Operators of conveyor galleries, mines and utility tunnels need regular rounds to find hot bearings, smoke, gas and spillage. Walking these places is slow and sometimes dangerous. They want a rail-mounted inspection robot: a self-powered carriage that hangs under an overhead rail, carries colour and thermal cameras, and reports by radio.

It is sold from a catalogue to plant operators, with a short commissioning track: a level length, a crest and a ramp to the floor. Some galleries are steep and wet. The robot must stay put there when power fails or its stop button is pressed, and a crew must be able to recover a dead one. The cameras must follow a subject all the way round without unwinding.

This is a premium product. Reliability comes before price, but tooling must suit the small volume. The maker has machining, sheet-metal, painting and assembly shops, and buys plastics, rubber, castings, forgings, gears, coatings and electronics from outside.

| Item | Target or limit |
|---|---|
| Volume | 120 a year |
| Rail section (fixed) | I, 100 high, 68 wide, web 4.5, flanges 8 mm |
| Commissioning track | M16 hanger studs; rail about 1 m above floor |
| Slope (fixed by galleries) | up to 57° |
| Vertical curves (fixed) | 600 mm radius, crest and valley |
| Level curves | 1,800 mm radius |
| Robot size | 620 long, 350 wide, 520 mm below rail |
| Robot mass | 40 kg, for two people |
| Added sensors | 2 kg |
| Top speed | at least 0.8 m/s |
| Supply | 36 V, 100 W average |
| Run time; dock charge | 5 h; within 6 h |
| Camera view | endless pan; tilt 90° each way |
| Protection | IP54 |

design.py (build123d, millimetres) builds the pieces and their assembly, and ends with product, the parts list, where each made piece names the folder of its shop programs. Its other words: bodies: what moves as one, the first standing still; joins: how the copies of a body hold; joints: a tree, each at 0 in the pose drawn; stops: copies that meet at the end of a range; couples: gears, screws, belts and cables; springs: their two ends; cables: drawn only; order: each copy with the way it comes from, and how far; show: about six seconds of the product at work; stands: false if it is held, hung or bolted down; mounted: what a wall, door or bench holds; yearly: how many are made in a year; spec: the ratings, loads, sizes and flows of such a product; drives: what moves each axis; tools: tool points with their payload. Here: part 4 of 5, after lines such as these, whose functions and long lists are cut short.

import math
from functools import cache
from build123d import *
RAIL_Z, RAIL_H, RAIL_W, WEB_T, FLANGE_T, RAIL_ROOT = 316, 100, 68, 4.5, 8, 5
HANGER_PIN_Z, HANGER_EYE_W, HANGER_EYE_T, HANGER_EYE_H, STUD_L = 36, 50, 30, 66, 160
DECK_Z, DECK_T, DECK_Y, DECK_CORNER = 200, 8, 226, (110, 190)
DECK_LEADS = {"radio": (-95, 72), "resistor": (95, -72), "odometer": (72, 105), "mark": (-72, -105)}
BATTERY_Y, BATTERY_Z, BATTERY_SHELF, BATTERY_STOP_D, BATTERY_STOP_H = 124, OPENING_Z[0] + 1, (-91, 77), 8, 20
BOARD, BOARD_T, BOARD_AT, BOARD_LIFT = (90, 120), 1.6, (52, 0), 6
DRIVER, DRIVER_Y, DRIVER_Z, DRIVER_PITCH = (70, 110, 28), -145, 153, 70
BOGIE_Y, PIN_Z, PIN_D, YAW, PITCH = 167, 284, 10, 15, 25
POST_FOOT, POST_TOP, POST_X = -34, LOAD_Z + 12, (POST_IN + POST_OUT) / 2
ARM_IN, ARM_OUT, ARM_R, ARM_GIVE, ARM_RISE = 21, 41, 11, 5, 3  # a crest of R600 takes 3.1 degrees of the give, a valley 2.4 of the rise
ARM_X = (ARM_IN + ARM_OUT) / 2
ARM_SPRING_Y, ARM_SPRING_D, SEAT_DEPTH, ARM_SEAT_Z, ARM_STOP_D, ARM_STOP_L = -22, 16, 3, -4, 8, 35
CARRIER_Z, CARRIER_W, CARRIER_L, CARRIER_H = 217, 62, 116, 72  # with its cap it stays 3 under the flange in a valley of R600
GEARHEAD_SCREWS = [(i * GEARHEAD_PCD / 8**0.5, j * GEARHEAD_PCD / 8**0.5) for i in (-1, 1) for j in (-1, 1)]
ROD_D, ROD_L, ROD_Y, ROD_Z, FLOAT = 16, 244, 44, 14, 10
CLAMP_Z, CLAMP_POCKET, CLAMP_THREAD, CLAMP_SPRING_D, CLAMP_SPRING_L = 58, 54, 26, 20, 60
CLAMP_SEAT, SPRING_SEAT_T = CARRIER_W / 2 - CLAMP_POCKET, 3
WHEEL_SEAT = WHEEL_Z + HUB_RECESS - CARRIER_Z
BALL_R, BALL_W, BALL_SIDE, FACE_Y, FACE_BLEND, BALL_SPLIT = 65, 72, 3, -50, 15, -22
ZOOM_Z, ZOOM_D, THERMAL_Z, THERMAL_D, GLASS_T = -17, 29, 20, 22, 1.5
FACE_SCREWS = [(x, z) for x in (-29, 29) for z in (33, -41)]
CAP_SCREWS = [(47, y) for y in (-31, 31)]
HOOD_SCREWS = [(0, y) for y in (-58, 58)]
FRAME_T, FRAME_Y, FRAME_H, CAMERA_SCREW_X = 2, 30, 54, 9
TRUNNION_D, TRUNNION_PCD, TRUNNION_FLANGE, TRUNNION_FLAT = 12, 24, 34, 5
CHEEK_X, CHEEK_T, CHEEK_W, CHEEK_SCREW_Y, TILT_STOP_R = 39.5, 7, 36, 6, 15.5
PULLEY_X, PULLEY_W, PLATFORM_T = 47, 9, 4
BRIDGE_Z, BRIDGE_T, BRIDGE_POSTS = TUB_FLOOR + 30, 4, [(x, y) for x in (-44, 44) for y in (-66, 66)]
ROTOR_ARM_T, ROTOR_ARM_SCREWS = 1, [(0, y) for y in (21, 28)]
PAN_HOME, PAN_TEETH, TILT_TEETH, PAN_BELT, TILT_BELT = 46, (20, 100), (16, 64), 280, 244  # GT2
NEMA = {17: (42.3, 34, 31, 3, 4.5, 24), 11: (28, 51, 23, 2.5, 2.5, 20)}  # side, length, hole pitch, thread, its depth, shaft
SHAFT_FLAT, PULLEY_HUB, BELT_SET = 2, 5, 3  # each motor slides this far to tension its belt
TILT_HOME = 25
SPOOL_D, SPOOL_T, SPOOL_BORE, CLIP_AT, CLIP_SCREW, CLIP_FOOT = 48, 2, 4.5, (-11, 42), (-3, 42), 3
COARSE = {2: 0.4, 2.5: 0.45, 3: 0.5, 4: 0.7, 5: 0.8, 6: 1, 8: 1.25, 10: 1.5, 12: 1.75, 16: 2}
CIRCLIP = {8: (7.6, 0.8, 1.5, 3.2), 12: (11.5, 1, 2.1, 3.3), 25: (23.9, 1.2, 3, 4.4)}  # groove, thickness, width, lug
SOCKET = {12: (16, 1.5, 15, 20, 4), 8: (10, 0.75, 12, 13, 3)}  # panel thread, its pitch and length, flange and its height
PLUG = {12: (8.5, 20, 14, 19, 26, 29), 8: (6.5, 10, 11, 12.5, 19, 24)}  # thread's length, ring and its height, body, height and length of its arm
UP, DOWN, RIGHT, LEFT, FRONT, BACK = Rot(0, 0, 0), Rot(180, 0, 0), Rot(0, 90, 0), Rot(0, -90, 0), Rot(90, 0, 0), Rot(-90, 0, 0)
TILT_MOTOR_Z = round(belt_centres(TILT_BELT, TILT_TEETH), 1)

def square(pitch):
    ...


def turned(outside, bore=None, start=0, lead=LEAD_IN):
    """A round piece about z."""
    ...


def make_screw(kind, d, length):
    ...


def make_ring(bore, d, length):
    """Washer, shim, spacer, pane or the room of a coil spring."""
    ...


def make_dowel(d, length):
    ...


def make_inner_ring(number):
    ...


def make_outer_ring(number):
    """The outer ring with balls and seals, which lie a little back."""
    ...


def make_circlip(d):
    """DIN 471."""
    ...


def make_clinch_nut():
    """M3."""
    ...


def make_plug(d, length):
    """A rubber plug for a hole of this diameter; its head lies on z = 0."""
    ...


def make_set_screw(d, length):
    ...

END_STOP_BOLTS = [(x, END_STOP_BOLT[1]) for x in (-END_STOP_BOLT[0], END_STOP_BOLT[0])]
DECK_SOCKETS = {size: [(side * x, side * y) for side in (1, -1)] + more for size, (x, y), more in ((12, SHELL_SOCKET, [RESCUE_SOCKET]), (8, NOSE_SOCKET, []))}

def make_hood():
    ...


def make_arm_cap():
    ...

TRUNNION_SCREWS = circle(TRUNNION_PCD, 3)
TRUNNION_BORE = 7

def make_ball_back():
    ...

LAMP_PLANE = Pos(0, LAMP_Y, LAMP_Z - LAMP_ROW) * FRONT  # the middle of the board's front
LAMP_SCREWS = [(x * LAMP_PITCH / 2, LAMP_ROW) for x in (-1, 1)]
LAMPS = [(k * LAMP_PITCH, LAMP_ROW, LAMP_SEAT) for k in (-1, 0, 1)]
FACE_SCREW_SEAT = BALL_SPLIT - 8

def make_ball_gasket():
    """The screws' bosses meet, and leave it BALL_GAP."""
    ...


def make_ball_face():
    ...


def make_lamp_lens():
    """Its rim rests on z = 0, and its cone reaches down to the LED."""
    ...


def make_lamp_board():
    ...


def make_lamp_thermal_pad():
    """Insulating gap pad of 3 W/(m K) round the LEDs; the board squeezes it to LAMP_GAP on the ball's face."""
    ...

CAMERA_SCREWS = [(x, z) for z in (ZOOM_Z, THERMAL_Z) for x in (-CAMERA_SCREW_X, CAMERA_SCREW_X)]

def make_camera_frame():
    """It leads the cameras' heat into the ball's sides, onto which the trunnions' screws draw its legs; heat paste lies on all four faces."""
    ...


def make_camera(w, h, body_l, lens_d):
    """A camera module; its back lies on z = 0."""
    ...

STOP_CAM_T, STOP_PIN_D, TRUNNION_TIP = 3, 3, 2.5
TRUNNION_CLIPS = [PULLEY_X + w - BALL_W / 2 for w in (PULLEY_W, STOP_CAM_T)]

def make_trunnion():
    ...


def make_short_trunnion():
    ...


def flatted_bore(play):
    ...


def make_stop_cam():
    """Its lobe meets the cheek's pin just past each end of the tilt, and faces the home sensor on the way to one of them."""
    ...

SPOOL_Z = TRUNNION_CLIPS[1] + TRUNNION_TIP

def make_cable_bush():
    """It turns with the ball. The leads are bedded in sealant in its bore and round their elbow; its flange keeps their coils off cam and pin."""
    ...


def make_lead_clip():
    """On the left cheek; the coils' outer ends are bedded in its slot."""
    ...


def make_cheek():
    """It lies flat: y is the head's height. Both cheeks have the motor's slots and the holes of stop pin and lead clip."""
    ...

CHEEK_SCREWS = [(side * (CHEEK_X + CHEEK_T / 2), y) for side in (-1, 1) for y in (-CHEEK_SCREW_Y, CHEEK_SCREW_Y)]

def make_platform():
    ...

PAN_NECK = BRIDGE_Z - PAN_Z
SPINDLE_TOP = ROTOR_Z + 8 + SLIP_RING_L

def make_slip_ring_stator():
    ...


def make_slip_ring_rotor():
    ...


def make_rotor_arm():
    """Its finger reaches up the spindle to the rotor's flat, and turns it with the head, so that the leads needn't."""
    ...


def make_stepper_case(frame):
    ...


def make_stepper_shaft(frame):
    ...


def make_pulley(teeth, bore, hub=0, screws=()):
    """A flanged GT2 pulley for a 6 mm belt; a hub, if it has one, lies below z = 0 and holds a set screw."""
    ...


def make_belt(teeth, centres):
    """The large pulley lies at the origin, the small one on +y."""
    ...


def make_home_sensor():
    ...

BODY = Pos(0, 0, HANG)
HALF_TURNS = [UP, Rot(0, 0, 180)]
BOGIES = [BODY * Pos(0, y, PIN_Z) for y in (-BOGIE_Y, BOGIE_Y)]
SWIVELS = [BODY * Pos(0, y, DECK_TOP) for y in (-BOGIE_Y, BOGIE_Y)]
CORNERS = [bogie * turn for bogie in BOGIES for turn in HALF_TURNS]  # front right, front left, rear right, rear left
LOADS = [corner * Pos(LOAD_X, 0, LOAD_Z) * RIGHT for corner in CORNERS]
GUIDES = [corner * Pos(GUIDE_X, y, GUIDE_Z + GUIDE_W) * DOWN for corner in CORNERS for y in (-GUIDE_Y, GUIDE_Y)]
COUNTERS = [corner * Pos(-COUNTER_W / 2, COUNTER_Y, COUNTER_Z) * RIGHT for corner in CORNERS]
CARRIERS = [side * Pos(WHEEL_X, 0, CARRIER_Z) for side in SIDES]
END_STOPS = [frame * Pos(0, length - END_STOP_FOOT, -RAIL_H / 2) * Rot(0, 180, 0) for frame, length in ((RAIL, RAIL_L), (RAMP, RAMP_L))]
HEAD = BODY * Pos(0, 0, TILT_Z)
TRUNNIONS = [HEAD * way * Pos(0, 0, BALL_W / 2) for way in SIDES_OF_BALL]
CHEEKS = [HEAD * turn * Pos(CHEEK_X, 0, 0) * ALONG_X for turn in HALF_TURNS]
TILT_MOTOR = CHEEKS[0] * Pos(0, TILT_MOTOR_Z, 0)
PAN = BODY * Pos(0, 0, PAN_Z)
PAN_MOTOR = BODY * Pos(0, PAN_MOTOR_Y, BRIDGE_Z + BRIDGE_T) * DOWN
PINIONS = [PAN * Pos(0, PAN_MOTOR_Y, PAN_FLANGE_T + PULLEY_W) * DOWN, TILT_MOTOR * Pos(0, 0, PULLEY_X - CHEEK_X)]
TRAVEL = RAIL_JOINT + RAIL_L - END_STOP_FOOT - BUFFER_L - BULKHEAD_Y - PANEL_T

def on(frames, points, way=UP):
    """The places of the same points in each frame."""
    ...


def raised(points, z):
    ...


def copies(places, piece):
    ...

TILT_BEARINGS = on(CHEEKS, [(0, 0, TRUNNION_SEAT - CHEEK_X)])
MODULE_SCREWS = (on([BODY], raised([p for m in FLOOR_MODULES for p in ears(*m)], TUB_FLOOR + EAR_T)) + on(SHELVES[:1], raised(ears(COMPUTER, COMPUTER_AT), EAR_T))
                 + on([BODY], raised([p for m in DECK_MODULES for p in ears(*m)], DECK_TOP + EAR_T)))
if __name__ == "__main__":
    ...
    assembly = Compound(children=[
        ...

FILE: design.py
        PAN_MOTOR * make_stepper_shaft(17),  # Pan motor shaft-1
        PINIONS[0] * make_pulley(PAN_TEETH[0], Circle(5 / 2), PULLEY_HUB),  # Pan pinion-1
        *copies(on([PAN_MOTOR], raised(square(NEMA[17][2]), BRIDGE_T)), make_screw("cap", 3, 8)),  # Pan motor screw
        PAN * Pos(0, 0, SPINDLE_TOP) * make_slip_ring_stator(),  # Slip ring-1
        PAN * Pos(0, 0, SPINDLE_TOP) * make_slip_ring_rotor(),  # Slip ring rotor-1
        BODY * Pos(0, PAN_HOME, BRIDGE_Z + BRIDGE_T) * turned([(8, 0), (11, 4)], start=-20),  # Pan home sensor-1
        PAN * Pos(0, PAN_HOME, 0) * make_ring(0, 6, 2),  # Pan home magnet-1
        PAN * Pos(0, 0, -PLATFORM_T) * make_platform(),  # Pan platform-1
        *copies([PAN * turn * Pos(*p) for turn in HALF_TURNS for p in CAP_SCREWS], make_plug(10, PLATFORM_T)),  # Platform plug
        PAN * make_rotor_arm(),  # Rotor arm-1
        *copies(on([PAN], raised(ROTOR_ARM_SCREWS, -PLATFORM_T - ROTOR_ARM_T), DOWN), make_screw("button", 3, 4)),  # Rotor arm screw
        *copies(on([PAN], CHEEK_SCREWS), make_screw("cap", 3, 8)),  # Cheek screw
        *copies(on([PAN], HOOD_SCREWS), make_screw("tapping", 2.9, 13)),  # Hood screw
        HEAD * make_hood(),  # Hood-1
        *copies([HEAD * turn for turn in HALF_TURNS], make_arm_cap()),  # Arm cap
        *copies(on([HEAD * turn for turn in HALF_TURNS], raised(CAP_SCREWS, 3)), make_screw("tapping", 2.9, 9.5)),  # Cap screw
        *copies(CHEEKS, make_cheek()),  # Cheek
        *copies(TILT_BEARINGS, make_inner_ring(6801)),  # Tilt bearing inner
        *copies(TILT_BEARINGS, make_outer_ring(6801)),  # Tilt bearing outer
        TILT_MOTOR * make_stepper_case(11),  # Tilt motor-1
        TILT_MOTOR * make_stepper_shaft(11),  # Tilt motor shaft-1
        PINIONS[1] * make_pulley(TILT_TEETH[0], Circle(5 / 2), PULLEY_HUB),  # Tilt pinion-1
        *copies(on(PINIONS, [(SHAFT_FLAT + 4, 0, -PULLEY_HUB / 2)], RIGHT), make_set_screw(3, 4)),  # Pinion set screw
        *copies(on([TILT_MOTOR], raised(square(NEMA[11][2]), CHEEK_T - 3)), make_screw("cap", 2.5, 6)),  # Tilt motor screw
        CHEEKS[0] * Pos(0, 0, PULLEY_X - CHEEK_X + PULLEY_W / 2) * make_belt(TILT_TEETH, TILT_MOTOR_Z),  # Tilt belt-1
        TRUNNIONS[0] * Pos(0, 0, PULLEY_X - BALL_W / 2) * make_pulley(TILT_TEETH[1], flatted_bore(0)),  # Tilt pulley-1
        TRUNNIONS[1] * Pos(0, 0, PULLEY_X - BALL_W / 2) * make_stop_cam(),  # Tilt stop cam-1
        CHEEKS[1] * Pos(0, TILT_STOP_R, 1) * make_dowel(STOP_PIN_D, 10),  # Tilt stop pin-1
        CHEEKS[1] * Rot(0, 0, -TILT_HOME) * Pos(0, TILT_STOP_R + 10, CHEEK_T) * make_home_sensor(),  # Tilt home sensor-1
        TRUNNIONS[0] * make_trunnion(),  # Trunnion-1
        TRUNNIONS[1] * make_short_trunnion(),  # Short trunnion-1
        *copies([frame * Pos(0, 0, clip + 0.05) for frame, clip in zip(TRUNNIONS, TRUNNION_CLIPS)], make_circlip(TRUNNION_D)),  # Trunnion circlip
        *copies(on(TRUNNIONS, raised(TRUNNION_SCREWS, 3)), make_screw("sunk", 3, 10)),  # Trunnion screw
        *copies(on(TRUNNIONS, raised(TRUNNION_SCREWS, -BALL_SIDE - FRAME_T), DOWN), make_clinch_nut()),  # Frame nut
        TRUNNIONS[1] * Pos(0, 0, SPOOL_Z) * make_cable_bush(),  # Cable bush-1
        CHEEKS[1] * Pos(0, 0, CHEEK_T) * make_lead_clip(),  # Lead clip-1
        CHEEKS[1] * Pos(*CLIP_SCREW, CHEEK_T + CLIP_FOOT) * make_screw("cap", 3, 8),  # Clip screw-1
        TRUNNIONS[0] * Pos(0, 0, TRUNNION_CLIPS[0] + TRUNNION_TIP) * make_plug(TRUNNION_BORE, 5),  # Trunnion plug-1
        HEAD * make_ball_back(),  # Ball back-1
        HEAD * make_ball_face(),  # Ball face-1
        HEAD * Pos(0, BALL_SPLIT, 0) * FRONT * make_ball_gasket(),  # Ball gasket-1
        *copies(on([HEAD], [(x, FACE_SCREW_SEAT, z) for x, z in FACE_SCREWS], FRONT), make_screw("cap", 3, 16)),  # Face screw
        HEAD * make_camera_frame(),  # Camera frame-1
        HEAD * Pos(0, FRAME_Y, ZOOM_Z) * FRONT * make_camera(42, 42, 48, 32),  # Zoom camera-1
        HEAD * Pos(0, FRAME_Y, THERMAL_Z) * FRONT * make_camera(28, 28, 56, 22),  # Thermal camera-1
        *copies(on([HEAD], [(x, FRAME_Y + FRAME_T, z) for x, z in CAMERA_SCREWS], BACK), make_screw("cap", 3, 6)),  # Camera screw
        HEAD * Pos(0, FACE_Y + GLASS_T + 0.7, ZOOM_Z) * FRONT * make_ring(0, ZOOM_D, GLASS_T),  # Zoom window-1
        HEAD * Pos(0, FACE_Y + GLASS_T + 0.7, THERMAL_Z) * FRONT * make_ring(0, THERMAL_D, GLASS_T),  # Thermal window-1
        *copies(on([HEAD * LAMP_PLANE], LAMPS), make_lamp_lens()),  # Lamp window
        HEAD * LAMP_PLANE * Pos(0, 0, -BOARD_T) * make_lamp_board(),  # Lamp board-1
        HEAD * LAMP_PLANE * make_lamp_thermal_pad(),  # Lamp thermal pad-1
        *copies(on([HEAD * LAMP_PLANE], raised(LAMP_SCREWS, -BOARD_T), DOWN), make_screw("cap", 2, 8)),  # Lamp board screw
    ])


# ---------------------------------------------------------------- product

YELLOW, GREY, WHITE, BRIGHT, STEEL = "#f4c20a paint", "#b4b4b6 paint", "#eef0ec paint", "aluminium", "stainless steel"
AL, SHEET_AL, INOX = "aluminium 6061-T6", "aluminium 5052-H32", "stainless steel 304"

MADE = {
    "Rail": ("aluminium 6063-T6", BRIGHT), "Rail bend": ("aluminium 6063-T6", "#1c1e20 paint"),
    "Hanger shoe": (INOX, STEEL), "Hanger eye": (AL, BRIGHT), "End stop": (AL, BRIGHT),
    "Tray": ("PVC", YELLOW), "Sensor boss": ("ABS", YELLOW), "End window": ("acrylic", "#101214 plastic"),
    "Side shell": ("ABS", GREY), "Side inset": ("ABS", YELLOW), "Corner strip": ("ABS", YELLOW), "Mirrored strip": ("ABS", YELLOW), "Shell boss": ("ABS", "black plastic"),
    "Reader housing": ("ABS", "#cfd2ce plastic"), "Reader pane": ("phenolic laminate", "#6e2f1c plastic"),
    "Contact pane": ("phenolic laminate", "#6e2f1c plastic"), "Charge contact": ("brass C360", "nickel"),
    "End panel": (SHEET_AL, "#8e9490 paint"), "Name plate": (INOX, STEEL),
    "Chassis tub": (SHEET_AL, BRIGHT), "Shelf": (SHEET_AL, BRIGHT), "Battery shelf": (SHEET_AL, BRIGHT), "Bulkhead": (SHEET_AL, BRIGHT), "Deck": (AL, BRIGHT),
    "Battery pad": ("foam", "black foam"), "Battery strap": (SHEET_AL, BRIGHT), "Control board": ("FR4", "green plastic"),
    "Tub lid": (SHEET_AL, BRIGHT), "Lid gasket": ("foam", "black foam"),
    "Post": (AL, BRIGHT), "Catch lug": (INOX, STEEL), "Cradle base": (AL, BRIGHT), "Counter arm": (AL, BRIGHT), "Arm spacer": (AL, BRIGHT),
    "Load roller hub": (AL, BRIGHT), "Load roller tyre": ("TPU", "#d9a514 plastic"), "Load axle": (INOX, STEEL),
    "Counter roller hub": (AL, BRIGHT), "Counter roller tyre": ("TPU", "#6b5a14 plastic"), "Counter axle": (INOX, STEEL),
    "Guide roller": (INOX, STEEL), "Arm spring": ("spring steel", "zinc steel"), "Cross pin": ("hardened shaft steel", "chrome"),
    "Yoke ear": (AL, BRIGHT), "Yoke bar": (AL, BRIGHT), "Swivel spindle": (INOX, STEEL), "Swivel spacer": (AL, BRIGHT), "Swivel collar": (INOX, STEEL), "Swivel housing": (AL, BRIGHT),
    "Carrier": (AL, BRIGHT), "Carrier cap": (AL, BRIGHT), "Drive shaft": (INOX, STEEL), "Bearing spacer": (AL, BRIGHT), "Tether lug": (INOX, STEEL),
    "Drive wheel hub": (AL, BRIGHT), "Drive wheel tyre": ("TPU", "#e0a80c plastic"),
    "Rod block": (AL, BRIGHT), "Guide rod": ("hardened shaft steel", "chrome"), "Clamp spring": ("spring steel", "zinc steel"), "Spring seat": (INOX, STEEL),
    "Pan bridge": (AL, BRIGHT), "Pan spindle": (INOX, STEEL), "Pan spacer": (AL, BRIGHT), "Pan hub": (AL, BRIGHT), "Pan platform": (SHEET_AL, BRIGHT),
    "Rotor arm": (INOX, STEEL),
    "Hood": ("ASA", WHITE), "Arm cap": ("ASA", WHITE), "Ball back": ("aluminium A356", WHITE), "Ball face": ("aluminium A356", WHITE),
    "Cheek": (AL, BRIGHT), "Trunnion": (AL, BRIGHT), "Tilt stop cam": (INOX, STEEL), "Short trunnion": (AL, BRIGHT),
    "Camera frame": (SHEET_AL, BRIGHT), "Lamp board": ("FR4", "white plastic"), "Lamp thermal pad": ("silicone", "grey rubber"), "Ball gasket": ("foam", "black foam"),
    "Ramp": ("aluminium 6063-T6", "#1c1e20 paint"), "Strut": (AL, "#ebe4cc paint"), "Guide axle": (INOX, STEEL), "Shelf runner": ("aluminium 6063-T6", BRIGHT),
    "Slot shield": (INOX, STEEL), "Slot wiper": ("felt", "grey felt"), "Head wiper": ("felt", "grey felt"),
    "Hatch": (SHEET_AL, BRIGHT), "Hatch gasket": ("foam", "black foam"), "Cable bush": ("ASA", "white plastic"), "Lead clip": ("ASA", "white plastic"),
}

# Screws and plain nuts in metal threads are set with medium thread lock, but for the clamp screws and those that touch ABS.
STANDARD = {
    "ISO4762 M2x4": ["Plate screw"], "ISO4762 M2x8": ["Lamp board screw"], "ISO4762 M2.5x6": ["Tilt motor screw"],
    "ISO4762 M3x6": ["Module screw", "Camera screw"], "ISO4762 M3x8": ["Pan motor screw", "Cheek screw", "Clip screw"], "ISO4762 M3x10": ["Bridge screw"],
    "ISO4762 M3x12": ["Board screw"], "ISO4762 M3x16": ["Pan pulley screw", "Face screw"],
    "ISO4762 M4x6": ["Shell lock screw with thread lock", "Strap screw with thread lock"], "ISO4026 M4x12": ["Shelf screw with thread lock"], "STANDOFF M4x6": ["Hatch standoff"],
    "ISO4762 M5x12": ["Lug screw", "Swivel screw"], "ISO4762 M5x16": ["Ear screw"], "ISO4762 M5x50": ["Gearhead screw"],
    "ISO4762 M6x16": ["Post screw with thread lock"], "ISO4762 M6x20": ["Shoe screw", "Strut screw with thread lock"], "ISO4762 M6x35": ["End stop screw"], "ISO4762 M6x45": ["Block screw"], "ISO4762 M8x150": ["Clamp screw"],
    "ISO7380 M2.5x8": ["Pane screw"], "ISO7380 M3x4": ["Rotor arm screw"], "ISO7380 M3x8": ["Reader screw"], "ISO7380 M4x8": ["Panel screw with thread lock", "Runner screw with thread lock", "Driver screw with thread lock", "Hatch screw"],
    "ISO7380 M4x12": ["Bulkhead screw", "Deck screw", "Battery stop screw"], "ISO7380 M5x12": ["Tether screw with thread lock"], "ISO7380 M6x12": ["Pin screw"], "ISO7380 M8x16": ["Wheel screw with thread lock"],
    "ISO10642 M3x6": ["Lid screw with thread lock"], "ISO10642 M3x8": ["Tray screw", "Standoff screw"], "ISO10642 M3x10": ["Trunnion screw"],
    "ISO10642 M4x10": ["Carrier cap screw"], "ISO10642 M4x30": ["Shell screw"], "ISO4017 M12x80": ["Hanger bolt"], "ROD M16x160": ["Hanger stud"], "ISO7089 M6": ["Strut washer", "Splice washer"],
    "ISO4017 M6x16": ["Splice bolt with thread lock"], "ISO4026 M3x4": ["Pinion set screw"], "ISO4026 M5x6": ["Rod set screw"],
    "TAPPING 2.9x9.5": ["Cap screw"], "TAPPING 2.9x13": ["Hood screw"],
    "ISO7040 M6": ["Shoe nut", "End stop nut"], "ISO7040 M8": ["Axle nut"], "ISO7040 M10": ["Swivel nut"], "ISO7040 M12": ["Hanger nut"],
    "ISO4035 M4": ["Contact nut"], "ISO4035 M8": ["Clamp jam nut", "Buffer nut"], "ISO4035 M16": ["Stud lock nut"], "CLINCH M3": ["Frame nut"], "GLAND M12": ["Deck gland"],
    "ISO2338 4x16": ["Post pin"], "ISO2338 4x24": ["Joint pin"], "ISO2338 6x24": ["Yaw stop pin"], "ISO2338 8x35": ["Arm stop pin"], "MAGNET 6x2": ["Pan home magnet", "Mark magnet"],
    **{f"BEARING {number}": [f"{use} bearing inner", f"{use} bearing outer"]
       for use, number in (("Roller", 608), ("Swivel", 6002), ("Shaft", 6205), ("Pan", 6805), ("Tilt", 6801))},
}


def unit(name, grams, finish, material="steel", threads=(), **more):
    return {"bought": name, "grams": grams, "finish": finish, "material": material, **({"threads": list(threads)} if threads else {}), **more}


def thread(d, points, start, end, male=False, pitch=None):
    """Threads along z at these points."""
    return [{"male": male, "d": d, "pitch": pitch or COARSE[d], "from": [x, y, start], "to": [x, y, end]} for x, y in points]


def module(name, grams, finish="black plastic", **more):
    return unit(name, grams, finish, "plastic", **more)


def panel_socket(size, coding, rating, grams):
    d, pitch, length, _, rise = SOCKET[size]
    threads = thread(d, CENTRE, 0, -length, True, pitch) + thread(size, CENTRE, rise, rise - PLUG[size][0] - 0.5, pitch=1)
    return unit(f"sealed panel socket IEC 61076-2 M{size} {coding}, {rating}", grams, "nickel", "brass", threads)


def angled_plug(size, coding, rating, grams):
    return module(f"moulded angled cable plug IEC 61076-2 M{size} {coding}, {rating}", grams, threads=thread(size, CENTRE, 0, -PLUG[size][0], True, 1))


def circlip(d, slot, grams):
    groove, t, *_ = CIRCLIP[d]
    return unit(f"shaft circlip DIN 471 {d} x {t}, groove {groove} x {slot}", grams, "blackened steel", "spring steel", flexible=True)


CENTRE = [(0, 0)]
GEARMOTOR = "brushless servo gear motor 36 V 200 W, 0.64 N m at 3000 rpm, planetary gearbox 20:1, with spring brake 1.3 N m and encoder, IP65"
PAN_STEPPER, TILT_STEPPER = "NEMA 17 stepper motor, 34 long, 1 A, 0.26 N m", "NEMA 11 stepper motor, 51 long, 0.7 A, 0.12 N m"
SLIP_RING = "capsule slip ring 15.5 mm, 24 ways, 2 A, for Ethernet"
HUB_THREAD = [{"male": False, "d": 3, "pitch": 0.5, "from": [2.5, 0, -PULLEY_HUB / 2], "to": [6.5, 0, -PULLEY_HUB / 2]}]
BUSH_STEEL = "mild steel strip with sintered bronze and PTFE lining"

UNITS = {
    "Buffer": unit("cellular polyurethane buffer 40 x 60, 45 mm stroke, M8 stud 20 mm", 60, "black rubber", "rubber", thread(8, CENTRE, 0, -20, True)),
    "Ultrasonic sensor": module("sealed ultrasonic distance sensor 5 V, 4 m", 30, "#f4c20a plastic"),
    "Range sensor": module("infrared time-of-flight range sensor 5 V 0.7 W, 12 m", 25),
    "Tag reader": module("RFID reader module 13.56 MHz with ferrite backing, 5 V 0.5 W", 15),
    "Stop button": unit("emergency stop switch 16 mm, latching, 2 NC, 3 A, IP65", 30, STEEL, INOX, thread(16, CENTRE, 0, -12, True, 1)),
    "Main switch": unit("latching push switch 16 mm, 48 V DC 3 A, IP65", 25, STEEL, INOX, thread(16, CENTRE, 0, -12, True, 1)),
    "Button nut": unit("hex lock nut M16x1, 19 across flats, 2.5 high", 2.5, "nickel", "brass", thread(16, CENTRE, 0, 2.5, pitch=1)),
    "Battery": module("sealed lithium-ion battery pack 36 V 20 Ah, IP65, with protection board and thermistor", 4500, "blue plastic"),
    "Board spacer": unit("round spacer M3 x 6, bore 3.2, outside 6, nylon", 0.15, "white plastic", "PA6"),
    "Guide spacer": unit("aluminium round spacer M8 x 6, bore 8.2, outside 12", 1, BRIGHT, "aluminium"),
    "Battery stop": unit("aluminium round spacer M4 x 20, threaded, outside 8", 2.1, BRIGHT, "aluminium", thread(4, CENTRE, 0, BATTERY_STOP_H)),
    "Stop socket": panel_socket(12, "A, 8 pins", "30 V, 2 A", 21), "Stop plug": angled_plug(12, "A, 8 pins", "30 V, 2 A, twin outlet", 23),
    "Charge socket": panel_socket(12, "T, 4 pins", "63 V, 12 A", 21), "Charge plug": angled_plug(12, "T, 4 pins", "63 V, 12 A, twin outlet", 23),
    "Nose socket": panel_socket(8, "A, 4 pins", "30 V, 3 A", 6), "Nose plug": angled_plug(8, "A, 4 pins", "30 V, 3 A", 6),
    "Rescue socket": panel_socket(12, "B, 5 pins", "60 V, 4 A", 21),
    "Rescue cap": module("screw cap for an M12 socket, IP67", 2.5, threads=thread(12, CENTRE, 0, -PLUG[12][0], True, 1)),
    "Contact tag": unit("crimp ring terminal M4, bare, 0.5 to 1.5 mm2", 0.56, "tin", "copper, tinned"),
    "Platform plug": unit("EPDM blanking plug for a 10 mm hole", 0.5, "black rubber", "rubber EPDM"),
    "Trunnion plug": unit("EPDM blanking plug for a 7 mm hole", 0.3, "black rubber", "rubber EPDM"),
    "Tilt stop pin": unit("hardened dowel pin 3 m6 x 10, steel, ISO 8734", 0.55, "ground steel", "hardened steel, 60 HRC"),
    "Servo driver": unit("servo driver 24 to 48 V, 10 A, 20 A peak, CAN, with safe torque off and safe brake control", 280, "black paint", "aluminium",
                         thread(4, [(0, y) for y in (-DRIVER_PITCH / 2, DRIVER_PITCH / 2)], 0, 8)),
    "Converter": unit("DC-DC converter 36 V to 12 V, 10 A", 220, BRIGHT, "aluminium"),
    "Contactor": module("DC contactor 48 V 30 A with mirror contact, coil 12 V 2 W", 120),
    "Precharge relay": module("precharge relay 48 V 3 A with 22 ohm 10 W resistor, coil 12 V 0.4 W", 25),
    "Rescue relay": module("relay with 4 changeover contacts 10 A, coil 24 V 1.5 W", 70),
    "Fuse holder": module("sealed panel distribution block with blade fuses 58 V, 20 A, 7.5 A and 3 A, clip-on cover, IP67", 65),
    "Gas sensor": module("gas sensor module for CO, H2S and smoke, 5 V 1 W", 60, "grey plastic"),
    "Computer": unit("industrial computer 12 V 15 W, passively cooled, with Ethernet switch", 420, "black paint", "aluminium"),
    "Radio": module("wireless bridge module 12 V 4 W, 300 Mbit/s, IP65, with its own antenna", 70, "white plastic"),
    "Braking resistor": unit("braking resistor 10 ohm 50 W, aluminium housed", 45, "gold anodised aluminium", "aluminium"),
    "Speaker": module("splash-proof loudspeaker 50 mm, 8 ohm, 1 W", 30),
    "Microphone": module("sealed microphone module 5 V", 8),
    "Climate probe": module("temperature and humidity probe 5 V", 8, "#c8b020 plastic"),
    "Status lamp": module("LED indicator lamp 12 V 20 mA, green", 6, "#19c84a plastic"),
    "Axle circlip": circlip(8, 0.9, 0.24), "Trunnion circlip": circlip(12, 1.1, 0.5), "Shaft circlip": circlip(25, 1.3, 1.9),
    "Swivel circlip": unit("bore circlip DIN 472 32 x 1.2, groove 33.7 x 1.3", 2.2, "blackened steel", "spring steel", flexible=True),
    "Pin bush": unit("flanged composite bush 10 x 12 x 9, flange 18", 3.4, "tin-plated steel", BUSH_STEEL),
    **{name: unit("flanged composite bush 16 x 18 x 12, flange 24", 6.5, "tin-plated steel", BUSH_STEEL) for name in ("Rod bush", "Block bush")},
    "Odometer ring": unit("multipole ring magnet 26 x 40 x 3, 64 poles", 10, "black", "ferrite"),
    "Odometer head": module("magnetic encoder read head 5 V, IP67", 4), "Mark sensor": module("Hall limit switch 5 V, IP67", 4),
    "Shaft seal": unit("rotary shaft seal 25 x 40 x 7, type A, nbr", 9, "black rubber", "rubber NBR"),
    "Wheel key": unit("parallel key DIN6885 A 6 x 6 x 14, steel C45", 3.6, "steel", "steel C45"),
    "Gearmotor": unit(GEARMOTOR, 2300, "black paint", threads=thread(5, GEARHEAD_SCREWS, 0, -8)),
    "Gearmotor shaft": unit(GEARMOTOR, 60, "steel"),
    "Pin washer": unit("large or penny washer ISO7093 M6, 18 x 1.6, zinc steel", 2.8, "zinc steel"),
    "Wheel washer": unit("large or penny washer ISO7093 M8, 24 x 2, zinc steel", 6.2, "zinc steel"),
    "Bridge standoff": unit("brass hexagon standoff M3 x 30, tapped at both ends", 5.9, "brass", "brass", thread(3, CENTRE, 0, 8) + thread(3, CENTRE, 22, 30)),
    "Pan nut": unit("threaded clamp collar M25x1.5, outside 45, 12 wide, with its M5 clamp screw", 98, "blackened steel", threads=thread(25, CENTRE, 0, 12, pitch=1.5)),
    # The supplier bores and drills the pulleys to order.
    "Pan pulley": unit("timing pulley GT2, 100 teeth, 6 mm belt, bore 44", 38, BRIGHT, AL),
    "Pan pinion": unit("timing pulley GT2, 20 teeth, 6 mm belt, bore 5, short hub", 5, BRIGHT, AL, HUB_THREAD),
    "Tilt pulley": unit("timing pulley GT2, 64 teeth, 6 mm belt, D bore 12", 28, BRIGHT, AL),
    "Tilt pinion": unit("timing pulley GT2, 16 teeth, 6 mm belt, bore 5, short hub", 3.5, BRIGHT, AL, HUB_THREAD),
    "Pan belt": unit("timing belt GT2, 2 mm pitch, 6 wide, endless, 280 long", 2.1, "black rubber", "rubber", flexible=True),
    "Tilt belt": unit("timing belt GT2, 2 mm pitch, 6 wide, endless, 244 long", 1.8, "black rubber", "rubber", flexible=True),
    "Pan motor": unit(PAN_STEPPER, 215, "black paint", threads=thread(3, square(NEMA[17][2]), 0, -NEMA[17][4])),
    "Pan motor shaft": unit(PAN_STEPPER, 5, "steel"),
    "Tilt motor": unit(TILT_STEPPER, 195, "black paint", threads=thread(2.5, square(NEMA[11][2]), 0, -NEMA[11][4])),
    "Tilt motor shaft": unit(TILT_STEPPER, 4, "steel"),
    "Slip ring": module(SLIP_RING, 12), "Slip ring rotor": module(SLIP_RING, 4),
    "Pan home sensor": module("Hall home switch 8 mm, 5 V", 4), "Tilt home sensor": module("inductive home switch, flat, 5 V", 1),
    "Zoom camera": unit("zoom block camera 20x, Ethernet, 12 V 4 W", 170, "black paint", "aluminium", thread(3, [(x, 0) for x in (-CAMERA_SCREW_X, CAMERA_SCREW_X)], 0, 6)),
    "Thermal camera": unit("thermal camera core 384 x 288, 12 V 1.5 W", 70, "black paint", "aluminium", thread(3, [(x, 0) for x in (-CAMERA_SCREW_X, CAMERA_SCREW_X)], 0, 6)),
    "Zoom window": unit("coated optical glass window 29 x 1.5", 2.5, "#2a2c30 glass", "glass"),
    "Thermal window": unit("germanium window 22 x 1.5", 3, "#4a4038 glass", "glass"),
    "Lamp window": unit("LED collimator lens 11 x 5, 30 degrees", 0.3, "clear", "acrylic"),
}

PIECES = {name: {"folder": name.lower().replace(" ", "_"), "material": material, "finish": finish} for name, (material, finish) in MADE.items()}
PIECES["Carrier"]["threads"] = [{"male": False, "d": 8, "pitch": COARSE[8], "from": [-CARRIER_W / 2, ROD_Y, CLAMP_Z], "to": [CLAMP_THREAD - CARRIER_W / 2, ROD_Y, CLAMP_Z]}]
PIECES["Deck"]["threads"] = thread(12, DECK_LEADS.values(), 0, DECK_T, pitch=1.5) + [t for size, places in DECK_SOCKETS.items() for t in thread(SOCKET[size][0], places, 0, DECK_T, pitch=SOCKET[size][1])]
PIECES["Hanger eye"]["threads"] = thread(16, CENTRE, HANGER_EYE_H - 16, HANGER_EYE_H - 44)
PIECES["Pan spindle"]["threads"] = thread(25, CENTRE, PAN_NECK + 1, SPINDLE_TOP, True, 1.5)
PIECES |= {name: {"bought": size} for size, names in STANDARD.items() for name in names} | UNITS
PIECES["Shell screw"]["finish"] = "blackened steel"
for name in ("Panel screw with thread lock", "Plate screw", "Pane screw", "Strut screw with thread lock"):
    PIECES[name]["finish"] = STEEL


def each(piece, count, first=1):
    """The names of count copies in a row."""
    return [f"{piece}-{k}" for k in range(first, first + count)]


def nth(k, *pieces):
    """The k-th copy of each piece; of (piece, n), the k-th set of n copies."""
    sets = [(p, 1) if isinstance(p, str) else p for p in pieces]
    return [name for piece, n in sets for name in each(piece, n, (k - 1) * n + 1)]


def point(frame, *p):
    return [round(v, 3) for v in (frame * Pos(*p or (0, 0, 0))).position]


X, Y, Z = Vector(1, 0, 0), Vector(0, 1, 0), Vector(0, 0, 1)
ENDS, HANDS = {1: "front", 2: "rear"}, {1: "right", 2: "left"}
TRUNNION_NAMES = {1: "Trunnion-1", 2: "Short trunnion-1"}
CORNER_NAMES = {2 * (b - 1) + h: f"{ENDS[b]} {HANDS[h]}" for b in ENDS for h in HANDS}
GUIDE_NAMES = {2 * (c - 1) + n: f"{corner} guide roller {n}" for c, corner in CORNER_NAMES.items() for n in (1, 2)}


def outward(k):
    """Odd copies lie on the right, even ones on the left."""
    return X if k % 2 else -X


def onward(k):
    """The way in which a corner's own +y points; also the way from end k to the middle."""
    return Y if k % 2 else -Y


BODIES = {
    "track": [],
    "carriage": nth(1, "Tray", ("Tray screw", 20), ("Sensor boss", 4), ("Ultrasonic sensor", 4), ("End window", 2), ("Range sensor", 2), ("Side shell", 2),
                    ("Side inset", 2), ("Corner strip", 2), ("Mirrored strip", 2), ("Shell boss", 4), ("Shell screw", 4), ("Shell lock screw with thread lock", 2), ("Reader housing", 2), ("Reader screw", 4),
                    "Tag reader", "Reader pane", "Contact pane", ("Charge contact", 2), ("Contact nut", 4), ("Contact tag", 2), ("Pane screw", 8), "Stop button", "Main switch", ("Button nut", 2), ("End panel", 2),
                    ("Panel screw with thread lock", 8), ("Name plate", 2), ("Plate screw", 8), "Chassis tub", "Shelf", "Battery shelf", ("Shelf screw with thread lock", 4), ("Bulkhead", 2), ("Bulkhead screw", 4),
                    "Deck", ("Deck screw", 8), ("Battery pad", 2), "Battery", "Battery strap", ("Strap screw with thread lock", 4), "Control board", ("Board spacer", 5), ("Board screw", 5),
                    ("Shelf runner", 4), ("Runner screw with thread lock", 8), ("Tub lid", 2), ("Lid gasket", 2), ("Lid screw with thread lock", 8),
                    ("Hatch standoff", 10), ("Hatch", 2), ("Hatch gasket", 2), ("Hatch screw", 10), "Stop socket", "Stop plug", "Charge socket", "Charge plug", ("Nose socket", 2), ("Nose plug", 2),
                    "Rescue socket", "Rescue cap", ("Rescue relay", 2), "Tether lug", ("Tether screw with thread lock", 2),
                    "Head wiper", ("Slot wiper", 2), ("Yaw stop pin", 4), ("Deck gland", len(DECK_LEADS)), ("Battery stop", 2), ("Battery stop screw", 2),
                    ("Servo driver", 2), ("Driver screw with thread lock", 4), "Converter", "Contactor", "Precharge relay", "Fuse holder", "Gas sensor", "Computer", "Radio", "Braking resistor",
                    ("Module screw", len(MODULE_SCREWS)), "Speaker", "Microphone", "Climate probe", "Status lamp", ("Swivel housing", 2), ("Swivel bearing outer", 4),
                    ("Swivel circlip", 2), ("Swivel screw", 8), ("Rod block", 2), ("Block bush", 4), ("Block screw", 4),
                    "Pan bridge", ("Bridge standoff", 4), ("Standoff screw", 4), ("Bridge screw", 4), "Pan spindle", "Pan spacer", "Pan nut", ("Pan bearing inner", 2),
                    "Pan belt", "Pan motor", ("Pan motor screw", 4), "Slip ring", "Pan home sensor"),
    "head": nth(1, ("Pan bearing outer", 2), "Pan hub", "Pan pulley", ("Pan pulley screw", 4), "Slip ring rotor", "Pan home magnet", "Pan platform", ("Cheek screw", 4),
                ("Hood screw", 2), "Hood", ("Arm cap", 2), ("Cap screw", 4), ("Cheek", 2), ("Tilt bearing outer", 2), "Tilt motor", ("Tilt motor screw", 4),
                "Tilt belt", "Tilt stop pin", "Tilt home sensor", "Rotor arm", ("Rotor arm screw", 2), ("Platform plug", 4), "Lead clip", "Clip screw"),
    "ball": nth(1, ("Tilt bearing inner", 2), "Tilt pulley", "Tilt stop cam", "Trunnion", "Short trunnion", ("Trunnion circlip", 2), ("Trunnion screw", 6), "Ball back",
                "Ball face", ("Face screw", 4), "Camera frame", "Zoom camera", "Thermal camera", ("Camera screw", 4), "Zoom window", "Thermal window",
                ("Lamp window", 3), "Lamp board", "Lamp thermal pad", ("Lamp board screw", 2), ("Frame nut", 6), "Cable bush", "Trunnion plug", "Ball gasket"),
    "pan pinion": ["Pan motor shaft-1", "Pan pinion-1", "Pinion set screw-1"],
    "tilt pinion": ["Tilt motor shaft-1", "Tilt pinion-1", "Pinion set screw-2"],
}
for k, hand in HANDS.items():
    BODIES[f"{hand} carrier"] = nth(k, "Carrier", "Carrier cap", ("Carrier cap screw", 4), "Shaft seal", "Slot shield", ("Gearhead screw", 4), ("Shaft bearing outer", 2), "Bearing spacer", "Gearmotor",
                                    ("Rod bush", 4), "Clamp spring", "Clamp jam nut") + nth(3 - k, "Clamp screw", "Spring seat")
    BODIES[f"{hand} wheel"] = nth(k, "Drive shaft", ("Shaft bearing inner", 2), "Shaft circlip", "Gearmotor shaft", "Wheel key",
                                  "Drive wheel hub", "Drive wheel tyre", "Wheel washer", "Wheel screw with thread lock")
for k, end in ENDS.items():
    BODIES[f"{end} yoke"] = nth(k, "Yoke bar", ("Yoke ear", 2), ("Ear screw", 4), "Cross pin", ("Pin washer", 2), ("Pin screw", 2), "Arm spacer",
                                "Swivel spindle", "Swivel spacer", ("Swivel bearing inner", 2), "Swivel collar", "Swivel nut")
    BODIES[f"{end} cradle"] = (nth(k, "Cradle base", ("Post", 2), ("Post pin", 4), ("Post screw with thread lock", 4), ("Catch lug", 2), ("Lug screw", 4), ("Arm spring", 2), ("Arm stop pin", 2),
                                   ("Load axle", 2), ("Roller bearing inner", 4), ("Axle circlip", 2), ("Axle nut", 2), ("Guide axle", 4), ("Guide spacer", 4))
                               + nth(2 + k, ("Roller bearing inner", 8), ("Axle circlip", 4), ("Axle nut", 4)) + [f"Pin bush-{4 * k - 3}", f"Pin bush-{4 * k - 1}"])
for k, corner in CORNER_NAMES.items():
    BODIES[f"{corner} arm"] = nth(k, "Counter arm", "Counter axle") + nth(4 + k, ("Roller bearing inner", 2), "Axle circlip", "Axle nut") + [f"Pin bush-{2 * k}", f"Pin bush-{8 + k}"]
    BODIES[f"{corner} load roller"] = nth(k, "Load roller hub", "Load roller tyre", ("Roller bearing outer", 2))
    BODIES[f"{corner} counter roller"] = nth(k, "Counter roller hub", "Counter roller tyre") + nth(4 + k, ("Roller bearing outer", 2))
for k, guide in GUIDE_NAMES.items():
    BODIES[guide] = nth(k, "Guide roller") + nth(8 + k, ("Roller bearing outer", 2))
BODIES["right carrier"] += nth(1, ("Guide rod", 2), ("Rod set screw", 2))
BODIES["rear right arm"].append("Odometer head-1")
BODIES["front left arm"].append("Mark sensor-1")
BODIES["rear right counter roller"].append("Odometer ring-1")


def joined(how, names, to):
    return [[name, to, how] for name in names]

# Windows, bosses and sensors are bedded in an elastic sealant, which can be cut to change them; so are the readers' housings and panes, and the leads in the cable bush.
JOINS = (joined("glue", nth(1, ("Sensor boss", 4), ("End window", 2)), "Tray-1")
         + joined("glue", nth(1, "Gas sensor", "Speaker", "Microphone", "Climate probe", "Status lamp", "Head wiper"), "Chassis tub-1")
         + joined("glue", each("Slot wiper", 2), "Deck-1") + joined("press", each("Yaw stop pin", 4), "Deck-1") + joined("press", each("Platform plug", 4), "Pan platform-1")
         + joined("glue", nth(1, "Zoom window", "Thermal window", ("Lamp window", 3)), "Ball face-1")
         + joined("press", each("Pan bearing outer", 2), "Pan hub-1") + joined("press", each("Frame nut", 6), "Camera frame-1") + joined("glue", each("Battery pad", 2), "Hatch-2")
         + [["Tag reader-1", "Reader housing-1", "glue"], ["Ball gasket-1", "Ball back-1", "glue"], ["Trunnion plug-1", "Trunnion-1", "press"],
            ["Odometer ring-1", "Counter roller hub-3", "glue"], ["Odometer head-1", "Counter arm-3", "glue"], ["Mark sensor-1", "Counter arm-2", "glue"], ["Slip ring-1", "Pan spindle-1", "glue"],
            ["Pan home sensor-1", "Pan bridge-1", "glue"], ["Pan home magnet-1", "Pan platform-1", "glue"], ["Tilt home sensor-1", "Cheek-2", "glue"],
            ["Tilt stop pin-1", "Cheek-2", "press"], ["Slip ring rotor-1", "Rotor arm-1", "glue"], ["Cable bush-1", "Short trunnion-1", "glue"]])
for k, length in ((1, "Rail-1"), (2, "Ramp-1")):
    JOINS += joined("press", nth(k, ("Joint pin", 2)), length) + joined("glue", nth(k, "Mark magnet"), length)
    JOINS += (joined("glue", nth(k, "Side inset", "Corner strip", "Mirrored strip", ("Shell boss", 2)), f"Side shell-{k}") + joined("glue", nth(k, "Range sensor"), f"End window-{k}")
              + joined("press", nth(k, ("Rod bush", 4)), f"Carrier-{k}") + joined("press", nth(k, ("Block bush", 2)), f"Rod block-{k}")
              + joined("press", nth(k, "Shaft seal"), f"Carrier cap-{k}") + joined("glue", nth(k, "Lid gasket"), f"Tub lid-{k}")
              + joined("press", nth(k, ("Hatch standoff", 5)), f"Tub lid-{k}") + joined("glue", nth(k, "Hatch gasket"), f"Hatch-{k}")
              + joined("press", nth(k, ("Shaft bearing inner", 2)), f"Drive shaft-{k}")
              + joined("overmould", nth(k, "Drive wheel tyre"), f"Drive wheel hub-{k}")
              + joined("press", nth(k, "Swivel spindle"), f"Yoke bar-{k}") + joined("press", nth(k, ("Swivel bearing outer", 2)), f"Swivel housing-{k}")
              + joined("glue", nth(k, ("Arm stop pin", 2)), f"Cradle base-{k}") + joined("press", nth(k, ("Post pin", 4)), f"Cradle base-{k}")
              + joined("press", nth(k, "Tilt bearing outer"), f"Cheek-{k}") + joined("press", nth(k, "Tilt bearing inner"), TRUNNION_NAMES[k]))
for k in CORNER_NAMES:
    JOINS += (joined("glue", nth(k, "Ultrasonic sensor"), f"Sensor boss-{k}")
              + joined("overmould", nth(k, "Load roller tyre"), f"Load roller hub-{k}") + joined("overmould", nth(k, "Counter roller tyre"), f"Counter roller hub-{k}")
              + joined("press", nth(k, ("Roller bearing outer", 2)), f"Load roller hub-{k}") + joined("press", nth(4 + k, ("Roller bearing outer", 2)), f"Counter roller hub-{k}")
              + joined("press", [f"Pin bush-{2 * k - 1}"], f"Post-{k}") + joined("press", [f"Pin bush-{2 * k}", f"Pin bush-{8 + k}"], f"Counter arm-{k}"))
for k in GUIDE_NAMES:
    JOINS += joined("press", nth(8 + k, ("Roller bearing outer", 2)), f"Guide roller-{k}")


def joint(name, kind, carrier, moves, frame, axis, span=None):
    return {"name": name, "type": kind, "on": carrier, "moves": moves, "at": point(frame), "axis": list(axis), **({"range": list(span)} if span else {})}


def rolling(wheel, tyre):
    return {"follows": wheel, "drive": "travel", "between": [tyre, "Rail bend-1"], "friction": True}


# The rail sets float, yaw and pitch. They serve crests and valleys from R600, and level curves from R1500; the rest of the yaw is for feeding onto the rail.
JOINTS = [
    joint("travel", "slide", "track", "carriage", BODY * Pos(0, 0, RAIL_Z), Y, (0, TRAVEL)),
    joint("float", "slide", "carriage", "right carrier", CARRIERS[0] * Pos(0, 0, ROD_Z), X, (-FLOAT, FLOAT)),
    joint("clamp", "slide", "right carrier", "left carrier", CARRIERS[1] * Pos(0, 0, ROD_Z), -X, (0, FLOAT)),
    joint("pan", "hinge", "carriage", "head", PAN, Z),
    joint("tilt", "hinge", "head", "ball", HEAD, X, (-90, 90)),
    joint("pan pinion", "hinge", "carriage", "pan pinion", PINIONS[0], Z),
    joint("tilt pinion", "hinge", "head", "tilt pinion", PINIONS[1], X),
]
STOPS = [{"joint": "travel", "at": TRAVEL, "between": ["End panel-2", "Buffer-1"]},
         {"joint": "float", "at": -FLOAT, "between": ["Rod bush-5", "Block bush-3"]}, {"joint": "float", "at": FLOAT, "between": ["Rod bush-1", "Block bush-1"]},
         {"joint": "clamp", "at": 0, "between": ["Drive wheel tyre-2", "Rail bend-1"]}, {"joint": "clamp", "at": FLOAT, "between": ["Rod bush-5", "Block bush-3"]}]
# The guide rollers stand GUIDE_GAP off the flange, and turn only when it touches them.
COUPLES = [{"follows": "pan pinion", "drive": "pan", "between": ["Pan pinion-1", "Pan pulley-1"], "belt": "Pan belt-1"},
           {"follows": "tilt pinion", "drive": "tilt", "between": ["Tilt pinion-1", "Tilt pulley-1"], "belt": "Tilt belt-1"}]
SPRINGS = []
for k, hand in HANDS.items():
    JOINTS.append(joint(f"{hand} wheel", "hinge", f"{hand} carrier", f"{hand} wheel", CARRIERS[k - 1] * Pos(0, 0, WHEEL_SEAT), Z))
    COUPLES.append(rolling(f"{hand} wheel", f"Drive wheel tyre-{k}"))
    SPRINGS.append({"copy": f"Clamp spring-{k}", "from": [f"{hand} carrier", point(CARRIERS[k - 1], CLAMP_SEAT, -ROD_Y, CLAMP_Z)],
                    "to": [f"{HANDS[3 - k]} carrier", point(CARRIERS[k - 1], CLAMP_SEAT + CLAMP_SPRING_L, -ROD_Y, CLAMP_Z)]})
for k, end in ENDS.items():
    JOINTS += [joint(f"{end} yaw", "hinge", "carriage", f"{end} yoke", SWIVELS[k - 1], Z, (-YAW, YAW)),
               joint(f"{end} pitch", "hinge", f"{end} yoke", f"{end} cradle", BOGIES[k - 1], X, (-PITCH, PITCH))]
    STOPS += [{"joint": f"{end} yaw", "at": way * YAW, "between": [f"Yoke bar-{k}", pin]} for way, pin in zip((-1, 1), nth(k, ("Yaw stop pin", 2)))]
    STOPS += [{"joint": f"{end} pitch", "at": way * PITCH, "between": [f"Cradle base-{k}", f"Yoke bar-{k}"]} for way in (-1, 1)]
for k, corner in CORNER_NAMES.items():
    cradle, arm, frame = f"{ENDS[(k + 1) // 2]} cradle", f"{corner} arm", CORNERS[k - 1]
    JOINTS += [joint(arm, "hinge", cradle, arm, frame * Pos(ARM_X, 0, 0), outward(k), (0, ARM_GIVE)),
               joint(f"{corner} load roller", "hinge", cradle, f"{corner} load roller", LOADS[k - 1], X),
               joint(f"{corner} counter roller", "hinge", arm, f"{corner} counter roller", COUNTERS[k - 1], X)]
    JOINTS += [joint(GUIDE_NAMES[n], "hinge", cradle, GUIDE_NAMES[n], GUIDES[n - 1], Z) for n in (2 * k - 1, 2 * k)]
    STOPS += [{"joint": arm, "at": 0, "between": [f"Counter roller tyre-{k}", "Rail bend-1"]}, {"joint": arm, "at": ARM_GIVE, "between": [f"Counter arm-{k}", f"Arm stop pin-{k}"]}]
    COUPLES += [rolling(f"{corner} {kind.lower()} roller", f"{kind} roller tyre-{k}") for kind in ("Load", "Counter")]
    SPRINGS.append({"copy": f"Arm spring-{k}", "from": [cradle, point(frame, ARM_X, ARM_SPRING_Y, POST_FOOT - SEAT_DEPTH)],
                    "to": [arm, point(frame, ARM_X, ARM_SPRING_Y, ARM_SEAT_Z)]})


def put(names, way=None, travel=40, **more):
    """A step of the assembly; a name that begins with @ is a group."""
    return {"put": [names] if isinstance(names, str) else names, **({"from": list(way), "travel": travel} if way is not None else {}), **more}


def built(name, steps, way, travel):
    """Built aside, then put in."""
    return [{"group": name, "steps": steps}, put("@" + name, way, travel)]


def bearing(use, k, way, travel=40):
    return put(nth(k, f"{use} bearing inner", f"{use} bearing outer"), way, travel)


# A "poured" tyre is injection-moulded onto its hub, and a "wound" belt is an endless one laid over its pulleys
def roller_steps(kind, k):
    """A roller on its axle."""
    n, out = k + {"Load": 0, "Counter": 4, "Guide": 8}[kind], -Z if kind == "Guide" else outward(k)
    wheel = [put(f"Guide roller-{k}")] if kind == "Guide" else [put(f"{kind} roller hub-{k}"), put(f"{kind} roller tyre-{k}", in_place="poured")]
    return [*wheel, bearing("Roller", 2 * n - 1, -out), *[put(f"Guide spacer-{k}", out)] * (kind == "Guide"), bearing("Roller", 2 * n, out),
            *([put("Odometer ring-1", out)] if (kind, k) == ("Counter", 3) else []), put(f"{kind} axle-{k}", out, 60), put(f"Axle circlip-{n}", -out, 10)]


def arm_steps(k):
    out = outward(k)
    return [put(f"Counter arm-{k}"), put(f"Pin bush-{2 * k}", out), put(f"Pin bush-{8 + k}", -out),
            *built(f"counter roller {k}", roller_steps("Counter", k), -out, 50), put(f"Axle nut-{4 + k}", out), *{2: [put("Mark sensor-1", Z)], 3: [put("Odometer head-1", Z)]}.get(k, [])]


def post_steps(k):
    out = outward(k)
    steps = [put(f"Post-{k}"), put(f"Pin bush-{2 * k - 1}", out)]
    for n in (2 * k - 1, 2 * k):
        steps += [*built(f"guide roller {n}", roller_steps("Guide", n), Z, 80), put(f"Axle nut-{8 + n}", -Z)]
    return steps + [*built(f"load roller {k}", roller_steps("Load", k), -out, 50), put(f"Axle nut-{k}", out), put(f"Catch lug-{k}", onward(k)), put(nth(k, ("Lug screw", 2)), onward(k))]


def bogie_steps(k):
    """A bench clamp holds the arms down on their springs until the cross pin is in. The pin lines up the ears before their screws go in."""
    corners = (2 * k - 1, 2 * k)
    yoke = [put(f"Yoke bar-{k}"), put(f"Swivel spindle-{k}", Z, 70)]
    steps = [put(f"Cradle base-{k}"), put(nth(k, ("Post pin", 4), ("Arm stop pin", 2)), Z), put(nth(k, ("Arm spring", 2)), Z, 50)]
    for c in corners:
        steps += built(f"arm {c}", arm_steps(c), Z, 80)
    steps.append(put(f"Arm spacer-{k}", Z, 60))
    for c in corners:
        steps += [*built(f"post {c}", post_steps(c), Z, 80), put(nth(c, ("Post screw with thread lock", 2)), -Z)]
    steps += [*built(f"yoke {k}", yoke, -Z, 80), *[put(f"Yoke ear-{c}", outward(c)) for c in corners], put(f"Cross pin-{k}", X, 160)]
    return steps + [put(names, outward(c)) for c in corners for names in (nth(c, ("Ear screw", 2)), f"Pin washer-{c}", f"Pin screw-{c}")]


def carrier_steps(k):
    out = outward(k)
    shaft = [put(f"Drive shaft-{k}"), bearing("Shaft", 2 * k, -Z, 70), put(f"Bearing spacer-{k}", -Z, 60), bearing("Shaft", 2 * k - 1, -Z),
             put(f"Shaft circlip-{k}", -Z, 25)]
    motor = [put(nth(k, "Gearmotor", "Gearmotor shaft")), put(f"Slot shield-{k}", Z)]
    wheel = [put(f"Drive wheel hub-{k}"), put(f"Drive wheel tyre-{k}", in_place="poured")]
    return [put(f"Carrier-{k}"), put(each("Rod bush", 2, 4 * k - 3), out), put(each("Rod bush", 2, 4 * k - 1), -out), *built(f"shaft {k}", shaft, Z, 100),
            *built(f"gearmotor {k}", motor, -Z, 40), put(nth(k, ("Gearhead screw", 4)), Z, 100),
            *built(f"cap {k}", [put(f"Carrier cap-{k}"), put(f"Shaft seal-{k}", Z)], Z, 110), put(nth(k, ("Carrier cap screw", 4)), Z),
            put(f"Wheel key-{k}", out), *built(f"wheel {k}", wheel, Z, 40), put(f"Wheel washer-{k}", Z), put(f"Wheel screw with thread lock-{k}", Z)]


def drive_steps():
    steps = [*carrier_steps(1), put(each("Guide rod", 2), X, 160), put("Rod set screw-1", -Y), put("Rod set screw-2", Y), *built("carrier 2", carrier_steps(2), -X, 100)]
    for k in HANDS:
        steps += built(f"block {k}", [put(f"Rod block-{k}"), put(nth(k, ("Block bush", 2)), -outward(k))], outward(k), 40)
    return steps


def clamp_steps(k):
    """The wheels stand open while the robot is fed onto the level rail. They are its only hold, so these screws are slackened only there, with the robot tethered.

    A dead robot keeps its clamp, and is towed by its lug while the rescue pendant lifts its brakes.
    """
    return [put(f"Clamp jam nut-{3 - k}", -onward(k)), put(f"Clamp spring-{k}", outward(k), 70), put(f"Spring seat-{k}", outward(k)), put(f"Clamp screw-{k}", outward(k), 160)]


def deck_steps():
    steps = [put("Deck-1"), put(nth(1, ("Deck gland", len(DECK_LEADS)), "Stop socket", "Charge socket", ("Nose socket", 2), "Rescue socket"), Z),
             put(nth(1, "Rescue cap", ("Yaw stop pin", 4), ("Slot wiper", 2), "Radio", "Braking resistor", "Fuse holder", "Tether lug"), Z),
             put(each("Module screw", 6, 15) + each("Tether screw with thread lock", 2), Z),
             *built("drive", drive_steps(), Z, 200), put(each("Block screw", 4), Z, 50)]
    for k in ENDS:
        swivel = [put(f"Swivel housing-{k}"), bearing("Swivel", 2 * k, -Z), bearing("Swivel", 2 * k - 1, -Z), put(f"Swivel circlip-{k}", -Z, 10)]
        steps += [*built(f"swivel {k}", swivel, -Z, 40), put(nth(k, ("Swivel screw", 4)), -Z), put(f"Swivel spacer-{k}", Z), *built(f"bogie {k}", bogie_steps(k), Z, 60),
                  put(f"Swivel collar-{k}", -Z), put(f"Swivel nut-{k}", -Z)]
    return steps


def ball_steps():
    face = [put("Ball face-1"), put(nth(1, "Zoom window", "Thermal window", ("Lamp window", 3)), -Y), put("Lamp thermal pad-1", Y), put("Lamp board-1", Y), put(each("Lamp board screw", 2), Y, 70)]
    cameras = [put("Camera frame-1"), put(each("Frame nut", 3), -X, 10), put(each("Frame nut", 3, 4), X, 10),
               put(nth(1, "Zoom camera", "Thermal camera"), -Y, 60), put(each("Camera screw", 4), Y)]
    steps = [put("Ball back-1"), *built("cameras", cameras, -Y, 80)]
    for k in HANDS:
        cheek = [put(f"Cheek-{k}"), bearing("Tilt", k, -outward(k))]
        if k == 1:
            motor = [put(nth(1, "Tilt motor", "Tilt motor shaft")), put("Tilt pinion-1", X), put("Pinion set screw-2", Y)]
            cheek += [*built("tilt motor", motor, -X, 40), put(each("Tilt motor screw", 4), X)]
        else:
            cheek += [put("Tilt stop pin-1", -X), put("Tilt home sensor-1", -X), put("Lead clip-1", -X), put("Clip screw-1", -X)]
        steps += [put(TRUNNION_NAMES[k], outward(k)), put(nth(k, ("Trunnion screw", 3)), outward(k)), *built(f"cheek {k}", cheek, outward(k), 90)]
    return steps + [put("Tilt pulley-1", X), put("Tilt stop cam-1", -X), put("Trunnion circlip-1", X, 10), put("Trunnion circlip-2", -X, 10),
                    put("Cable bush-1", -X), put("Trunnion plug-1", X), put("Tilt belt-1", in_place="wound"), put("Ball gasket-1", -Y), *built("face", face, -Y, 90), put(each("Face screw", 4), -Y)]


def head_steps():
    """The slip ring goes onto the platform first, so that its leads are plugged to the tilt motor, home switch and cameras while the hood is open."""
    hub = [put("Pan hub-1"), bearing("Pan", 2, -Z), bearing("Pan", 1, -Z), put("Pan spindle-1", -Z), put(nth(1, "Slip ring", "Slip ring rotor"), Z)]
    platform = [put("Pan platform-1"), put("Pan home magnet-1", Z), *built("pan hub", hub, Z, 20), put("Pan pulley-1", Z), put(each("Pan pulley screw", 4), Z),
                put("Rotor arm-1", -Z), put(each("Rotor arm screw", 2), -Z)]
    motor = [put(nth(1, "Pan motor", "Pan motor shaft")), put("Pan pinion-1", -Z), put("Pinion set screw-1", X)]
    bridge = [put("Pan bridge-1"), *built("pan motor", motor, Z, 40), put(each("Pan motor screw", 4), -Z), put("Pan home sensor-1", Z)]
    return [put("Hood-1"), *built("ball", ball_steps(), -Z, 120), *built("platform", platform, Z, 20), put(nth(1, ("Cheek screw", 4), ("Hood screw", 2)), Z),
            put(each("Arm cap", 2), -Z, 70), put(each("Cap screw", 4), Z, 120), put(each("Platform plug", 4), Z), put("Pan spacer-1", Z), put("Pan belt-1", in_place="wound"),
            *built("bridge", bridge, Z, 40), put("Pan nut-1", Z)]


def shell_steps(k):
    out = outward(k)
    contacts = [put("Contact pane-1"), put(each("Charge contact", 2), out), put(each("Contact nut", 2), -out), put(each("Contact tag", 2), -out), put(each("Contact nut", 2, 3), -out)]
    inside = [put("Tag reader-1", out), put("Reader pane-1", out)] if k == 1 else built("contacts", contacts, out, 20)
    reader = [put(f"Reader housing-{k}"), *inside, put(nth(k, ("Pane screw", 4)), out)]
    return [put(f"Side shell-{k}"), put(f"Side inset-{k}", -out, 110), put(nth(k, ("Shell boss", 2)), -out, 110), put(nth(k, "Corner strip", "Mirrored strip"), out),
            *built(f"reader {k}", reader, out, 20), put(nth(k, ("Reader screw", 2)), -out, 110), put(["Stop button-1", "Main switch-1"][k - 1], out), put(f"Button nut-{k}", -out, 110)]


def robot_steps():
    """Tray and shells are wired on the bench; each is plugged in on the deck after it is on, and unplugged before it comes off.

    Fuses, rescue socket and the shells' plugs lie under the open roof. With the shells and a bulkhead off, the rear hatch gives the battery and its plug,
    and the front one the plugs of board and computer. With tray and lid off too, a shelf draws out after its two set screws,
    and a long key reaches the pan nut's screw from the rear.
    """
    tray = [put("Tray-1")]
    for k in ENDS:
        tray += [put(nth(k, ("Sensor boss", 2)), -onward(k)), put(nth(k, ("Ultrasonic sensor", 2)), -onward(k)),
                 *built(f"window {k}", [put(f"End window-{k}"), put(f"Range sensor-{k}", onward(k))], -onward(k), 40)]
    boards = [put("Shelf-1"), put("Computer-1", Z), put(each("Module screw", 2, 13), Z), put(each("Board spacer", 5), Z), put("Control board-1", Z), put(each("Board screw", 5), Z)]
    battery = [put("Battery shelf-1"), put(each("Battery stop", 2), Z), put(each("Battery stop screw", 2), -Z), put("Battery strap-1", Z), put(each("Strap screw with thread lock", 4), Z)]
    steps = [put("Chassis tub-1"), put(each("Bridge standoff", 4), Z), put(each("Standoff screw", 4), -Z),
             put(nth(1, "Converter", "Contactor", "Precharge relay", ("Rescue relay", 2), "Gas sensor", "Speaker", "Microphone", "Climate probe", "Status lamp", "Head wiper"), Z, 200),
             put(each("Module screw", 12), Z), *built("head", head_steps(), Z, 360), put(each("Bridge screw", 4), Z), put(each("Shelf runner", 4), Z, 150),
             *[put(nth(k, ("Runner screw with thread lock", 4)), outward(k)) for k in HANDS],
             *built("boards", boards, -Y, 160), *built("battery shelf", battery, Y, 180)]
    for k in HANDS:
        steps += [put(f"Servo driver-{k}", Z, 100), put(nth(k, ("Driver screw with thread lock", 2), ("Shelf screw with thread lock", 2)), outward(k))]
    steps += [*built("deck", deck_steps(), Z, 170), put(each("Deck screw", 8), Z)]
    for k in ENDS:
        out = -onward(k)
        lid = [put(f"Tub lid-{k}"), put(nth(k, ("Hatch standoff", 5), "Lid gasket"), -out)]
        steps += [*built(f"lid {k}", lid, out, 40), *[put(nth(2 * k - 2 + n, ("Lid screw with thread lock", 2)), outward(k + n - 1)) for n in (1, 2)]]
    steps += [*built("tray", tray, -Z, 280), put(each("Tray screw", 20), -Z), put(each("Nose plug", 2), Z, 20), put("Battery-1", Y, 240)]
    for k in ENDS:
        out = -onward(k)
        hatch = [put(f"Hatch-{k}"), put([f"Hatch gasket-{k}"] + each("Battery pad", 2) * (k == 2), -out)]
        steps += [{"group": f"hatch {k}", "steps": hatch}, put(f"@hatch {k}", path=[list(out * 8), list(Z * 11), list(out * 70)]), put(nth(k, ("Hatch screw", 5)), out)]
        steps += [put(f"Bulkhead-{k}", out), put(nth(k, ("Bulkhead screw", 2)), Z), put(f"End panel-{k}", out), put(nth(k, ("Panel screw with thread lock", 4)), out),
                  put(f"Name plate-{k}", out), put(nth(k, ("Plate screw", 4)), out)]
    for k in HANDS:
        steps += [*built(f"shell {k}", shell_steps(k), outward(k), 120), put(nth(k, ("Shell screw", 2)), outward(k)), put(f"Shell lock screw with thread lock-{k}", -onward(k))]
    return steps + [put(nth(1, "Stop plug", "Charge plug"), Z, 60)]


def end_stop_steps(k):
    along, down = Plane(END_STOPS[k - 1]).y_dir, Plane(END_STOPS[k - 1]).z_dir
    return [*built(f"end stop {k}", [put(f"End stop-{k}"), put(f"Buffer-{k}", -along), put(f"Buffer nut-{k}", along)], down, 20),
            put(nth(k, ("End stop screw", 2)), down),
            *[put(nut, path=[list(down * -20), list(Plane(END_STOPS[k - 1]).x_dir * 2 * x)]) for nut, (x, _) in zip(nth(k, ("End stop nut", 2)), END_STOP_BOLTS)]]


def length_steps(k, name, frame):
    """A straight length is pushed onto the bend with its pins."""
    along, up = Plane(frame).y_dir, Plane(frame).z_dir
    return built(name.lower(), [put(f"{name}-1"), put(nth(k, ("Joint pin", 2)), -along), put(f"Mark magnet-{k}", -up)], along, 40)
